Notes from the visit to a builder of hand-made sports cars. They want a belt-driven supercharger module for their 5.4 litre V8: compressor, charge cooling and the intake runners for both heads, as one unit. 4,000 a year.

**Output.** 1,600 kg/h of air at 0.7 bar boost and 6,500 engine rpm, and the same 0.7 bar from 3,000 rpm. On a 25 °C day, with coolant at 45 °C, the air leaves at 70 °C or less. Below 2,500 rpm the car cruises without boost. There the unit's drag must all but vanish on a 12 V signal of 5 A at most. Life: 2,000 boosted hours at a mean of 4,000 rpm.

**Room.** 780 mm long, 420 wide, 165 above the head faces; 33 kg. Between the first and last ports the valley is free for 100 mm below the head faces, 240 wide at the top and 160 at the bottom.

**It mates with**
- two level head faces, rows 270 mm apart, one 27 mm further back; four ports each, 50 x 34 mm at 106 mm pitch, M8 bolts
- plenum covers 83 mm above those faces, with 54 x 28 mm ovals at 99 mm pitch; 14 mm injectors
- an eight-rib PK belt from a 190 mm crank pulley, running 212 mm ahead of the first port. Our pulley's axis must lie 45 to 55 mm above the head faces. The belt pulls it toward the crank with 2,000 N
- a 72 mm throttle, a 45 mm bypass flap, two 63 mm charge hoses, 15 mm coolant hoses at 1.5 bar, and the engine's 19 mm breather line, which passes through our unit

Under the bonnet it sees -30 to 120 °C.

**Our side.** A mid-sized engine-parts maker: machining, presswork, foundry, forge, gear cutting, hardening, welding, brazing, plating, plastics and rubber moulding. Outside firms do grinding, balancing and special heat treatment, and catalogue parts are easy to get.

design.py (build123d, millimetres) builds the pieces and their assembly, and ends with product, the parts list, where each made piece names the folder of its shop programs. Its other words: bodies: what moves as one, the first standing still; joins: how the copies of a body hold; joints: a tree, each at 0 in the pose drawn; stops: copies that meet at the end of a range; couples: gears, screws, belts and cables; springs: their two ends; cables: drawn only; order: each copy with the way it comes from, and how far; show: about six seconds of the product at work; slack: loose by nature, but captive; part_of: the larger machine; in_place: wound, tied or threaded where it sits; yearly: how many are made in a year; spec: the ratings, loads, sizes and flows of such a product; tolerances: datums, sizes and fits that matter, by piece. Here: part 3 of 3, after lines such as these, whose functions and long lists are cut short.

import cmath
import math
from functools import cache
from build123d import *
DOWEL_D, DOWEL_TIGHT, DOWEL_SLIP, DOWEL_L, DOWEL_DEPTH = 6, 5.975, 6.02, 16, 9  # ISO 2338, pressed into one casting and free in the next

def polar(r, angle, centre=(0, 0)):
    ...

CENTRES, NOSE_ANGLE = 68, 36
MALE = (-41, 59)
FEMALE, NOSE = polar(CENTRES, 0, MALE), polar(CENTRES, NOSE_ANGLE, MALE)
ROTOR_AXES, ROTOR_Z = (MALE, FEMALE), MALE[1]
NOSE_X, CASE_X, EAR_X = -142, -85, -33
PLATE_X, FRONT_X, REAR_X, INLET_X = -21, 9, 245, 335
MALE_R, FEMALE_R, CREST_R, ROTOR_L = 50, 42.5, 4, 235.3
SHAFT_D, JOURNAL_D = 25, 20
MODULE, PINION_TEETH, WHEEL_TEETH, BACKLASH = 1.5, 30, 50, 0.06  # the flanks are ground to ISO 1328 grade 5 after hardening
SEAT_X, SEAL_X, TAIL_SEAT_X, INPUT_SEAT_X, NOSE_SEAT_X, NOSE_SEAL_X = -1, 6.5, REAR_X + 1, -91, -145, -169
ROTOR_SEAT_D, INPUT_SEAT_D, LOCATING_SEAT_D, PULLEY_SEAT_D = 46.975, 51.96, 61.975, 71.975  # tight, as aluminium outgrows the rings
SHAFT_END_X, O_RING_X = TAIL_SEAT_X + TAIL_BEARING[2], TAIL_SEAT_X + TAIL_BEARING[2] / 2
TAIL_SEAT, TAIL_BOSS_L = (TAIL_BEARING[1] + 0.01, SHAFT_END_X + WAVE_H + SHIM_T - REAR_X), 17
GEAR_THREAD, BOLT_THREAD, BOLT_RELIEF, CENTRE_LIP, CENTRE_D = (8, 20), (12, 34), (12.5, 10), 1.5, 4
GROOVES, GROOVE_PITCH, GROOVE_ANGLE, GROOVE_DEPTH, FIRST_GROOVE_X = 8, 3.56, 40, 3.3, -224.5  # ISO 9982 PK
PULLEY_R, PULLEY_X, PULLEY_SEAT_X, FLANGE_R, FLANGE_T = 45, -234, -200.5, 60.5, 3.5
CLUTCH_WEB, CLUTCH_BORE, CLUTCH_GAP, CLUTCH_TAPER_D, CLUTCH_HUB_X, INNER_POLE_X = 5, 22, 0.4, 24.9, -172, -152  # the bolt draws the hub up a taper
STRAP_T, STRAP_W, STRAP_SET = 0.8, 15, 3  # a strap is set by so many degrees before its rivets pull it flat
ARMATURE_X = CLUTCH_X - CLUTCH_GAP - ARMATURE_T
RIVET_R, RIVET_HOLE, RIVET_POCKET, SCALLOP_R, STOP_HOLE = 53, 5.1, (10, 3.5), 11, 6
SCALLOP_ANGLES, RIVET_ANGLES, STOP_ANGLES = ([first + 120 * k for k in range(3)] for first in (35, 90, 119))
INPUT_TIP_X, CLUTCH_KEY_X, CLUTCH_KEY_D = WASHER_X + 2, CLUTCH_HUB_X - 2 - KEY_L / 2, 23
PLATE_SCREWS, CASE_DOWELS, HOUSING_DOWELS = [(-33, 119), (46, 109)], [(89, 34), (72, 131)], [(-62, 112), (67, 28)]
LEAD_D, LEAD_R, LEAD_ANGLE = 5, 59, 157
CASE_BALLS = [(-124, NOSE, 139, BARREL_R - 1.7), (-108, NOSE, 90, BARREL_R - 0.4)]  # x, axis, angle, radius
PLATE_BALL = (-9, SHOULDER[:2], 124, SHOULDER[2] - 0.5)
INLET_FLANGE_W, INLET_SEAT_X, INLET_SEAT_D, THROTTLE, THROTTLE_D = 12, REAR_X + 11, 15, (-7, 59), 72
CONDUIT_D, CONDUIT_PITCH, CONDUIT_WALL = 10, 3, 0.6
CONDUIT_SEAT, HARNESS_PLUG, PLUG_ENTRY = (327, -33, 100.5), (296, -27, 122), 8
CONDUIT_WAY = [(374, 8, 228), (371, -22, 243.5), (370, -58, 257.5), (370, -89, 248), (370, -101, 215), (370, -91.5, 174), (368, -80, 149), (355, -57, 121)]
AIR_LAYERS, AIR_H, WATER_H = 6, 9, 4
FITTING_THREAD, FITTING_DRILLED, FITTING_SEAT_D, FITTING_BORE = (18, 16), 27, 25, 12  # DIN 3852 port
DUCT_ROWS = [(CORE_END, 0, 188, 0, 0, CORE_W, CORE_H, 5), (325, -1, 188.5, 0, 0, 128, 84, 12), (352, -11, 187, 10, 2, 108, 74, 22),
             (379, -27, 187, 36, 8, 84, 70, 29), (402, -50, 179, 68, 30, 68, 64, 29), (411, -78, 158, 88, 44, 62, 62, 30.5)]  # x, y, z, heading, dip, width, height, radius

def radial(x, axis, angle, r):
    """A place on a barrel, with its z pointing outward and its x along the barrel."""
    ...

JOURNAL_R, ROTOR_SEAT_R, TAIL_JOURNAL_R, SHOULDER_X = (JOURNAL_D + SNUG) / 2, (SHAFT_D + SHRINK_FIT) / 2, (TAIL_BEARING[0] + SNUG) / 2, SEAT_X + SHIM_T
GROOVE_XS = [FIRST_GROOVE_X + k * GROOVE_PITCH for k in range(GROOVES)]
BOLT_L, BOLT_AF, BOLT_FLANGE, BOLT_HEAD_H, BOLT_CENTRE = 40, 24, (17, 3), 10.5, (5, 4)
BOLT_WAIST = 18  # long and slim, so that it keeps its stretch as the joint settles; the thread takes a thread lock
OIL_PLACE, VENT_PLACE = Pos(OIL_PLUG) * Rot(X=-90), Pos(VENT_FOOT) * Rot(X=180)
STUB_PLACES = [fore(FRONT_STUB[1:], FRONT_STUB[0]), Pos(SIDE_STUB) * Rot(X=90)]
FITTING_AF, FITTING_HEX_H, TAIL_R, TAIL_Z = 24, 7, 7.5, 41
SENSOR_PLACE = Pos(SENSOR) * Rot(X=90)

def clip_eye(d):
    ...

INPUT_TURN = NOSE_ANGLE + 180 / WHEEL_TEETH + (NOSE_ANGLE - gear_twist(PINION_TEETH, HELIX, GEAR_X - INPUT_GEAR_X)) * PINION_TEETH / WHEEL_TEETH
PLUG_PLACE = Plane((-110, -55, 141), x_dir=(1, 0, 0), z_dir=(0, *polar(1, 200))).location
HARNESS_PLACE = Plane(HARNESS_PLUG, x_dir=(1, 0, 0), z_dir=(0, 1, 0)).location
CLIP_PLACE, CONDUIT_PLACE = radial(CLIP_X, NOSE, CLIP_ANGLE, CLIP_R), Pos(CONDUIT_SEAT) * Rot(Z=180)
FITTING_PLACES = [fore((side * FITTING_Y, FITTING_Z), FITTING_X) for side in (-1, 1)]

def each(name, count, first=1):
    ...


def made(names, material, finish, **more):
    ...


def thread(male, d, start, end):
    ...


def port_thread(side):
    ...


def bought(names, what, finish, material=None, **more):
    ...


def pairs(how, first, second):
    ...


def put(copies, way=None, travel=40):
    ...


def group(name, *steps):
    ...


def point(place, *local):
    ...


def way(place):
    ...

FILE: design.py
def jig_bored(zone, *patterns):
    return {"general": "ISO 2768-mK", "features": [{"at": [x, y, z - d / 2], "size": size, "position": zone} for x, places, d, size in patterns for y, z in places]}


def shrink_seat(r, size):
    return {"general": "ISO 2768-mK", "features": [{"at": [r, 0, ROTOR_L / 2], "size": size}]}


def bearing(name, k=1):
    return [f"{name} inner-{k}", f"{name} outer-{k}"]


FORE, AFT, TOP, UNDER = [-1, 0, 0], [1, 0, 0], [0, 0, 1], [0, 0, -1]
CAST, GEAR_STEEL, CLAD, CORE_ALLOY, ALLOY_LOOK = "aluminium A356", "case-hardening steel 16MnCr5", "aluminium 3003 brazing sheet", "aluminium 3003-H14", "cast aluminium"
COVERS, SHEETS = each("Cover plate", 2), each("Parting sheet", 2 * AIR_LAYERS - 2)
SKINS = [COVERS[0], *SHEETS, COVERS[1]]
CORE_LAYERS = [[f"Air fin-{k // 2 + 1}", *each("Air bar", 2, k + 1)] if k % 2 == 0 else [f"Water fin-{k // 2 + 1}", *each("Water bar", 2, k)] for k in range(2 * AIR_LAYERS - 1)]
TANKS = ["Front tank-1", "Rear duct-1", "Near side tank-1", "Far side tank-1"]
KEY_WAY = [0, *polar(1, INPUT_TURN)]
SLEEVE = [*[["frame", point(CLIP_PLACE, x, *clip_eye(LEAD_D)), AFT] for x in (-6, 6)], ["frame", [-96, -43, 151], [-1, 0, 0.3]]]

product = {
    "name": "Twin-screw supercharger module",
    "yearly": 4000,
    "part_of": "V8 car engine",

    "pieces": {
        **made("Rotor housing, Bearing plate, Gear case, Inlet, Front tank, Rear duct, Near manifold, Far manifold", CAST, ALLOY_LOOK),
        **made("Near side tank", CAST, ALLOY_LOOK, threads=port_thread(-1)), **made("Far side tank", CAST, ALLOY_LOOK, threads=port_thread(1)),
        **made("Male rotor, Female rotor", CAST, "dark grey paint"), **made("Male shaft, Female shaft, Pinion, Gear wheel, Timing wheel", GEAR_STEEL, "bright steel"),
        **made("Input shaft", GEAR_STEEL, "bright steel", threads=thread(False, BOLT_THREAD[0], (0, 0, INPUT_TIP_X + BOLT_RELIEF[1]), (0, 0, INPUT_TIP_X + BOLT_THREAD[1]))),
        **made("Pulley", "steel C45", "bright steel"), **made("Clutch rotor, Armature", "mild steel S235", "blackened steel"),
        **made("Strap", "spring steel", "blackened steel", flexible=True), **made("Pulley washer", "steel C45", "zinc steel"),
        **made("Centre bolt", "alloy steel 42CrMo4", "blackened steel", threads=thread(True, BOLT_THREAD[0], (0, 0, -BOLT_WAIST), (0, 0, -BOLT_L))),
        **made("Coolant fitting", "brass C360", "brass", threads=thread(True, FITTING_THREAD[0], (0, 0, -4), (0, 0, -13))),
        **made("Hose stub", "aluminium 6061-T6", "aluminium"), **made("Gasket", "rubber FKM", "black rubber"),
        **made("Cover plate, Parting sheet", CLAD, "aluminium"), **made("Air fin, Water fin, Air bar, Water bar", CORE_ALLOY, "aluminium"),
        **bought("Rotor bearing inner, Rotor bearing outer", "ball bearing 6204 TB P63 with a laminated cage for high speed, 20 x 47 x 14", "bright steel", "bearing steel 100Cr6"),
        **bought("Rear bearing inner, Rear bearing outer", "shielded ball bearing 6002-2Z C3, greased for life for 150 C, 15 x 32 x 9", "bright steel", "bearing steel 100Cr6"),
        **bought("Input bearing inner, Input bearing outer", "cylindrical roller bearing NJ205 E C3, 25 x 52 x 15", "bright steel", "bearing steel 100Cr6"),
        **bought("Locating bearing inner, Locating bearing outer", "ball bearing 6305 C3, 25 x 62 x 17", "bright steel", "bearing steel 100Cr6"),
        **bought("Wave washer", "wave spring washer for bearing 6201, 31.6 x 26.4 x 0.4, 50 N", "bright steel", "spring steel", flexible=True),
        **bought("Bearing O-ring", "ORING 32x1.5", "black rubber", "rubber FKM"),
        **bought("Rotor seal", "rotary shaft seal 25 x 40 x 7 for 5 bar and 30 m/s, FKM with two opposed PTFE lips", "black rubber", "rubber FKM", grams=14),
        **bought("Pulley bearing inner, Pulley bearing outer", "sealed double-row ball bearing 3207-2RS, 35 x 72 x 27", "blackened steel", "bearing steel 100Cr6"),
        **bought("Lip seal", "rotary shaft seal 25 x 40 x 7, FKM with a PTFE lip", "black rubber", "rubber FKM", grams=12),
        **bought("Rotor circlip", "bore circlip DIN 472 47 x 1.75, groove 49.5 x 1.85", "blackened steel", "spring steel", flexible=True),
        **bought("Input circlip", "bore circlip DIN 472 62 x 2, groove 65 x 2.15", "blackened steel", "spring steel", flexible=True),
        **bought("Pulley circlip", "bore circlip DIN 472 72 x 2.5, groove 75 x 2.65", "blackened steel", "spring steel", flexible=True),
        **bought("Gear key, Clutch key", "parallel key DIN6885 A 6 x 6 x 18, steel C45", "bright steel", "steel C45"),
        **bought("Gear washer, Stay washer", "hardened washer DIN 6340 M8, 8.4 x 23 x 4", "blackened steel", "steel C45"),
        **bought("Spring shim", "shim ring 22 x 32 x 0.5, steel, DIN 988", "bright steel", "steel DC01"),
        **bought("Gasket stop", "hardened support ring 8 x 14 x 1.2, DIN 988", "bright steel", "spring steel"),
        **bought("End shim, Timing shim", "shim ring 20 x 28 x 0.5, steel, DIN 988", "bright steel", "steel DC01"),
        **bought("Circlip shim", "shim ring 37 x 47 x 0.5, steel, DIN 988", "bright steel", "steel DC01"),
        **bought("Gap shim", "shim ring 35 x 45 x 0.5, steel, DIN 988", "bright steel", "steel DC01"),
        **bought("Gear screw with thread lock", "low head socket screw DIN 7984 M8x20, 10.9", "blackened steel", "alloy steel 42CrMo4", threads=thread(True, 8, (0, 0, 0), (0, 0, -20))),
        **bought("Long screw", "ISO4762 M8x110", "blackened steel"), **bought("Side screw", "ISO4762 M8x80", "zinc steel"),
        **bought("Case screw, Inlet screw, Stay screw with thread lock", "ISO4762 M8x25", "zinc steel"), **bought("Manifold screw", "ISO4762 M8x35", "zinc steel"), **bought("Plate screw with thread lock", "ISO4762 M6x16", "zinc steel"),
        **bought("Coil screw with thread lock", "ISO4762 M5x10", "zinc steel"), **bought("Clip screw with thread lock", "ISO4762 M5x8", "zinc steel"), **bought("Sensor screw with thread lock", "ISO4762 M5x16", "zinc steel"),
        **bought("Tank screw", "pan head screw ISO 14583 M8x25, 8.8", "zinc steel", "bolt steel 23MnB4", threads=thread(True, 8, (0, 0, 0), (0, 0, -25))),
        **bought("Dowel", "ISO2338 6x16", "bright steel"), **bought("Locating pin", "ISO2338 12x45", "bright steel"), **bought("Vent plug", "BALL 8", "blackened steel"),
        **bought("Pulley rivet", "RIVET 5x4.3", "blackened steel"), **bought("Armature rivet", "RIVET 5x3.3", "blackened steel"), **bought("Ball plug", "BALL 6", "blackened steel"),
        **bought("Rubber stop", "push-in rubber buffer for a 6 mm hole", "black rubber", "rubber NBR"),
        **bought("Cap", "rubber blanking cap 15 mm", "black rubber", "rubber EPDM"), **bought("Cap clamp", "crimp ring for a 19 mm hose", "brass", "brass C260"),
        **bought("Plug ring", "flat sealing ring DIN 7603 14 x 18 x 1.5, copper, for M14", "copper", "copper"),
        **bought("Fitting ring", "flat sealing ring DIN 7603 18 x 24 x 1.5, aluminium, for M18", "aluminium", "aluminium 1050-H14"),
        **bought("Oil plug", "screw plug DIN908 M14x1.5, steel, hexagon socket 6", "zinc steel", "mild steel S235", threads=thread(True, 14, (0, 0, 0), (0, 0, -12))),
        **bought("Field coil", "clutch field coil 12 V 48 W, potted in a steel cup, with diode and two leads", "blackened steel", "mild steel S235", grams=1300),
        **bought("Cable clip", "cable clip 5 mm, steel, M5", "zinc steel", "steel DC01"), **bought("Conduit clip", "cable clip 10 mm, steel, M5", "zinc steel", "steel DC01"),
        **bought("Conduit", "slit corrugated conduit 10 mm, PA6", "black plastic", "PA6", grams=8, flexible=True),
        **bought("Clutch plug", "two-pole automotive connector 12 V 10 A", "black plastic", "PA6-GF30", grams=18),
        **bought("Harness plug", "three-pole automotive connector for 5 V supply, earth and signal, with a clip for 10 mm conduit", "black plastic", "PA6-GF30", grams=18),
        **bought("Pressure sensor", "boost pressure sensor 5 V, 2.5 bar, with O-ring and plug", "black plastic", "PBT-GF30", grams=30),
    },
    "bodies": {
        "frame": ["Rotor housing-1"],
        "input": ["Input shaft-1", "Gear wheel-1", "Gear key-1", "Gear washer-1", "Gear screw with thread lock-1", "Input bearing inner-1", "Locating bearing inner-1", "Clutch key-1", "Clutch rotor-1",
                  "Gap shim-1", "Pulley bearing inner-1", "Pulley washer-1", "Centre bolt-1"],
        "male": ["Male shaft-1", "Male rotor-1", "Pinion-1", "Gear key-2", "Gear washer-2", "Gear screw with thread lock-2", "Rotor bearing inner-1", "Rear bearing inner-1", "End shim-1", "Timing shim-1"],
        "female": ["Female shaft-1", "Female rotor-1", "Timing wheel-1", "Gear washer-3", "Gear screw with thread lock-3", "Rotor bearing inner-2", "Rear bearing inner-2", "End shim-2", "Timing shim-2"],
        "pulley": ["Pulley-1", "Pulley bearing outer-1", "Pulley circlip-1", *each("Strap", 3), *each("Pulley rivet", 3), *each("Rubber stop", 3)],
        "armature": ["Armature-1", *each("Armature rivet", 3)],
        "plug": ["Clutch plug-1"],
    },
    "joins": [
        *[[copy, skin, "braze"] for k, layer in enumerate(CORE_LAYERS) for copy in layer for skin in SKINS[k:k + 2]],
        *[[tank, cover, "weld"] for tank in TANKS for cover in COVERS],  # TIG, all round each mouth
        *pairs("press", ["Male shaft-1"], ["Male rotor-1", "Rotor bearing inner-1", "Rear bearing inner-1"]),
        *pairs("press", ["Female shaft-1"], ["Female rotor-1", "Rotor bearing inner-2", "Rear bearing inner-2", "Timing wheel-1"]),
        *pairs("press", ["Input shaft-1"], ["Input bearing inner-1", "Locating bearing inner-1"]),
        *pairs("press", ["Bearing plate-1"], [*each("Rotor bearing outer", 2), *each("Rotor seal", 2), *each("Dowel", 2), "Ball plug-3"]),
        *pairs("press", ["Rotor housing-1"], each("Dowel", 4, 3)),
        *pairs("press", ["Gear case-1"], ["Input bearing outer-1", "Locating bearing outer-1", "Lip seal-1", "Locating pin-1", *each("Hose stub", 2), *each("Ball plug", 2), "Vent plug-1"]),
        ["Pulley-1", "Pulley bearing outer-1", "press"], *pairs("snap", ["Pulley-1"], ["Pulley circlip-1", *each("Rubber stop", 3)]),
        *pairs("snap", ["Bearing plate-1"], each("Rotor circlip", 2)), ["Gear case-1", "Input circlip-1", "snap"],
        *pairs("press", each("Coolant fitting", 2), each("Cap", 2)), *pairs("crimp", each("Cap", 2), each("Cap clamp", 2)), *pairs("clamp", ["Conduit-1"], ["Conduit clip-1", "Harness plug-1"]),
    ],
    "joints": [
        {"name": "drive", "type": "hinge", "on": "frame", "moves": "input", "at": [INPUT_SEAT_X, *NOSE], "axis": AFT},
        {"name": "male rotor", "type": "hinge", "on": "frame", "moves": "male", "at": [SEAT_X, *MALE], "axis": AFT},
        {"name": "female rotor", "type": "hinge", "on": "frame", "moves": "female", "at": [SEAT_X, *FEMALE], "axis": AFT},
        {"name": "idle", "type": "hinge", "on": "input", "moves": "pulley", "at": [PULLEY_SEAT_X, *NOSE], "axis": AFT},
        {"name": "clutch", "type": "slide", "on": "pulley", "moves": "armature", "at": [ARMATURE_X, *NOSE], "axis": AFT, "range": [0, CLUTCH_GAP]},
        {"name": "plug", "type": "ball", "on": "frame", "moves": "plug", "at": point(PLUG_PLACE, 0, 0, 0), "axis": way(PLUG_PLACE), "range": [-10, 10], "slack": True},
    ],
    "stops": [{"joint": "clutch", "at": at, "between": ["Armature-1", stop]} for at, stop in ((0, "Rubber stop-1"), (CLUTCH_GAP, "Clutch rotor-1"))],
    "couples": [
        {"follows": "male rotor", "drive": "drive", "ratio": -WHEEL_TEETH / PINION_TEETH, "between": ["Pinion-1", "Gear wheel-1"]},
        {"follows": "female rotor", "drive": "male rotor", "ratio": -PINION_TEETH / WHEEL_TEETH, "between": ["Timing wheel-1", "Pinion-1"]},
    ],
    "springs": [{"copy": f"Strap-{k + 1}", "from": ["pulley", [ARMATURE_X - STRAP_T / 2, *polar(RIVET_R, a, NOSE)]], "to": ["armature", [ARMATURE_X - STRAP_T / 2, *polar(RIVET_R, b, NOSE)]]}
                for k, (a, b) in enumerate(zip(RIVET_ANGLES, SCALLOP_ANGLES))],
    "cables": [
        *[{"d": d, "finish": finish, "through": [["frame", [NOSE_X, *polar(LEAD_R, angle, NOSE)], AFT], *SLEEVE, ["plug", point(PLUG_PLACE, side, 0, 0), way(PLUG_PLACE)]]}
          for d, finish, angle, side in ((LEAD_D, "black rubber", LEAD_ANGLE, 0), (2, "red plastic", LEAD_ANGLE + 5, -4.5))],  # the coil's earth lead in its sleeve, and its live lead
        {"d": 5, "finish": "black rubber", "through": [["frame", point(SENSOR_PLACE, 0, -40, 9), UNDER], ["frame", list(CONDUIT_WAY[-1]), [-0.7, 0.5, -0.6]],  # the sensor's three wires join the conduit by its slit
                                                       ["frame", point(CONDUIT_PLACE, 0, *clip_eye(CONDUIT_D)), FORE], ["frame", point(HARNESS_PLACE, 0, 0, PLUG_ENTRY + 1), way(HARNESS_PLACE)]]},
    ],
    "order": [
        group("cooler",
              group("core", put(SKINS[0]), *[put(copies, TOP) for layer, skin in zip(CORE_LAYERS, SKINS[1:]) for copies in (layer, skin)]), put("@core"),
              put(TANKS[2], [0, -1, 0]), put(TANKS[3], [0, 1, 0]), put(TANKS[0], FORE), put(TANKS[1], AFT)),
        group("male rotor", put("Male rotor-1"), put("Male shaft-1", FORE, 260), put(bearing("Rear bearing"), AFT)),
        group("female rotor", put("Female rotor-1"), put("Female shaft-1", FORE, 260), put(bearing("Rear bearing", 2), AFT)),
        group("meshed rotors", put("@male rotor"), put("@female rotor", [0, 1, 0])),
        group("timing gears", put("Pinion-1"), put("Timing wheel-1", [0, 1, 0], 10)),
        group("rotors", put("Bearing plate-1"), put("Ball plug-3", way(radial(*PLATE_BALL))), put(each("Rotor seal", 2), FORE),
              put("@meshed rotors", AFT, 90), put(each("End shim", 2), FORE, 70), *[put(bearing("Rotor bearing", k), FORE, 70) for k in (1, 2)],
              *[put(each(name, 2), FORE, 70) for name in ("Circlip shim", "Rotor circlip", "Timing shim")],
              {"put": ["Gear key-2"], "path": [[0, 4, 0], [-50, 0, 0]]}, put("@timing gears", FORE, 60),
              put(each("Gear washer", 2, 2), FORE), put(each("Gear screw with thread lock", 2, 2), FORE)),
        group("inlet", put("Inlet-1"), *[put(each(name, 2), FORE) for name in ("Spring shim", "Wave washer", "Bearing O-ring")], put("Conduit clip-1", TOP), put("Clip screw with thread lock-2", TOP)),
        group("input shaft", put("Input shaft-1"), put(bearing("Locating bearing"), AFT), put("Input bearing inner-1", FORE, 110)),
        group("nose", put("Gear case-1"), *[put(f"Ball plug-{k + 1}", way(radial(*ball))) for k, ball in enumerate(CASE_BALLS)],
              *[put(f"Hose stub-{k + 1}", way(place)) for k, place in enumerate(STUB_PLACES)], put("Locating pin-1", FORE), put("Vent plug-1", UNDER),
              put("Input bearing outer-1", AFT, 150), put("@input shaft", AFT, 210),  # the roller bearing comes apart, so each ring is pressed on its own
              put("Input circlip-1", AFT, 60), put("Lip seal-1", FORE, 100), {"put": ["Gear key-1"], "path": [[4 * v for v in KEY_WAY], [60, 0, 0]]},
              put("Gear wheel-1", AFT, 60), put("Gear washer-1", AFT), put("Gear screw with thread lock-1", AFT, 60)),
        group("pulley", put("Pulley-1"), put(each("Rubber stop", 3), FORE), put(each("Strap", 3), AFT), put(each("Pulley rivet", 3), FORE), put("Armature-1", AFT),
              put(each("Armature rivet", 3), AFT), put(bearing("Pulley bearing"), FORE), put("Pulley circlip-1", FORE)),
        put("Rotor housing-1"), put(each("Dowel", 2, 3), FORE), put(each("Dowel", 2, 5), AFT), put("@rotors", FORE, 260), put(each("Plate screw with thread lock", 2), FORE),
        put("@inlet", AFT), put(each("Inlet screw", 4), AFT),
        {"put": ["@nose"], "path": [[-0.3, *polar(3.3, NOSE_ANGLE - 16)], [-75, 0, 0]]},  # the input wheel comes into mesh from the side
        put(each("Dowel", 2), FORE), put([*each("Long screw", 3), "Side screw-1"], FORE, 115), put(each("Case screw", 3), FORE), put("Plug ring-1", way(OIL_PLACE)), put("Oil plug-1", way(OIL_PLACE)),
        put("Field coil-1", FORE, 100), put(each("Coil screw with thread lock", 3), FORE), put("Clutch key-1", KEY_WAY, 10), put("Clutch rotor-1", FORE, 90), put("Gap shim-1", FORE),
        put("@pulley", FORE, 60), put("Pulley washer-1", FORE), put("Centre bolt-1", FORE),
        put(["Near manifold-1", "Far manifold-1"], TOP, 100), put(each("Manifold screw", 4), TOP, 80),
        put("Gasket-1", TOP), put(each("Gasket stop", 4), TOP), put("@cooler", TOP, 60), put(each("Tank screw", 4), TOP),
        *[{"put": [copy], "path": [[0, -28, 0], [30, 0, 0], [0, 0, -150]]} for copy in ("Stay washer-1", "Stay screw with thread lock-1")],
        put(each("Fitting ring", 2), FORE), put(each("Coolant fitting", 2), FORE), put(each("Cap", 2), FORE), put(each("Cap clamp", 2), FORE),
        put("Pressure sensor-1", [0, -1, 0]), put("Sensor screw with thread lock-1", [0, -1, 0]),
        put("Cable clip-1", way(CLIP_PLACE)), put("Clip screw with thread lock-1", way(CLIP_PLACE)), put("Clutch plug-1", TOP), {"put": ["Conduit-1"], "in_place": "threaded"}, {"put": ["Harness plug-1"], "path": [[0, 63, 0], [52, 0, 0], [0, 0, -150]]},
    ],
    "tolerances": {
        "Rotor housing": jig_bored(0.035, *[(x, HOUSING_DOWELS, DOWEL_TIGHT, "H7") for x in (FRONT_X + 4, REAR_X - 4)], (FRONT_X + 40, [MALE], 2 * MALE_R, "H7"), (FRONT_X + 40, [FEMALE], 2 * FEMALE_R, "H7")),
        "Inlet": jig_bored(0.025, (REAR_X + 4, HOUSING_DOWELS, DOWEL_SLIP, "H7"), (SHAFT_END_X - 1, ROTOR_AXES, TAIL_SEAT[0], "H6")),
        "Bearing plate": jig_bored(0.025, (FRONT_X - 4, HOUSING_DOWELS, DOWEL_SLIP, "H7"), (PLATE_X + 4, CASE_DOWELS, DOWEL_TIGHT, "H7"), (SEAT_X - 7, ROTOR_AXES, ROTOR_SEAT_D, "H6")),
        "Gear case": jig_bored(0.025, (PLATE_X - 4, CASE_DOWELS, DOWEL_SLIP, "H7"), (INPUT_SEAT_X + 8, [NOSE], LOCATING_SEAT_D, "H6"), (NOSE_SEAT_X - 7, [NOSE], INPUT_SEAT_D, "H6")),
        **dict.fromkeys(("Male rotor", "Female rotor"), shrink_seat(SHAFT_D / 2, "H6")), **dict.fromkeys(("Male shaft", "Female shaft"), shrink_seat(ROTOR_SEAT_R, "h5")),
    },
    "spec": {
        "size": [702, 378, 263], "grams": 28900, "volts": 12, "watts": 48, "use": "vehicle", "celsius": [-30, 120], "rpm": 13800,
        "flows": [{"of": "air", "bar": 0.8, "in": [INLET_X - 6, *THROTTLE], "out": list(DUCT_ROWS[-2][:3]), "bore": 55},
                  {"of": "coolant", "bar": 1.5, "in": point(FITTING_PLACES[0], 0, 0, TAIL_Z - 2), "out": point(FITTING_PLACES[1], 0, 0, TAIL_Z - 2), "bore": FITTING_BORE}],
        "loads": [{"on": "Pulley-1", "newtons": 2000, "way": TOP, "at": [sum(GROOVE_XS) / GROOVES, NOSE[0], NOSE[1] - PULLEY_R]}, {"joint": "drive", "newton_metres": 40},
                  {"in": "Front tank-1", "bar": 0.8}, {"in": "Near side tank-1", "bar": 1.5}],
    },
    "show": [{"move": {"idle": 360}, "seconds": 1.5, "steady": True}, {"move": {"clutch": CLUTCH_GAP}, "seconds": 0.5}, {"move": {"drive": 1080}, "seconds": 4, "steady": True}],
}
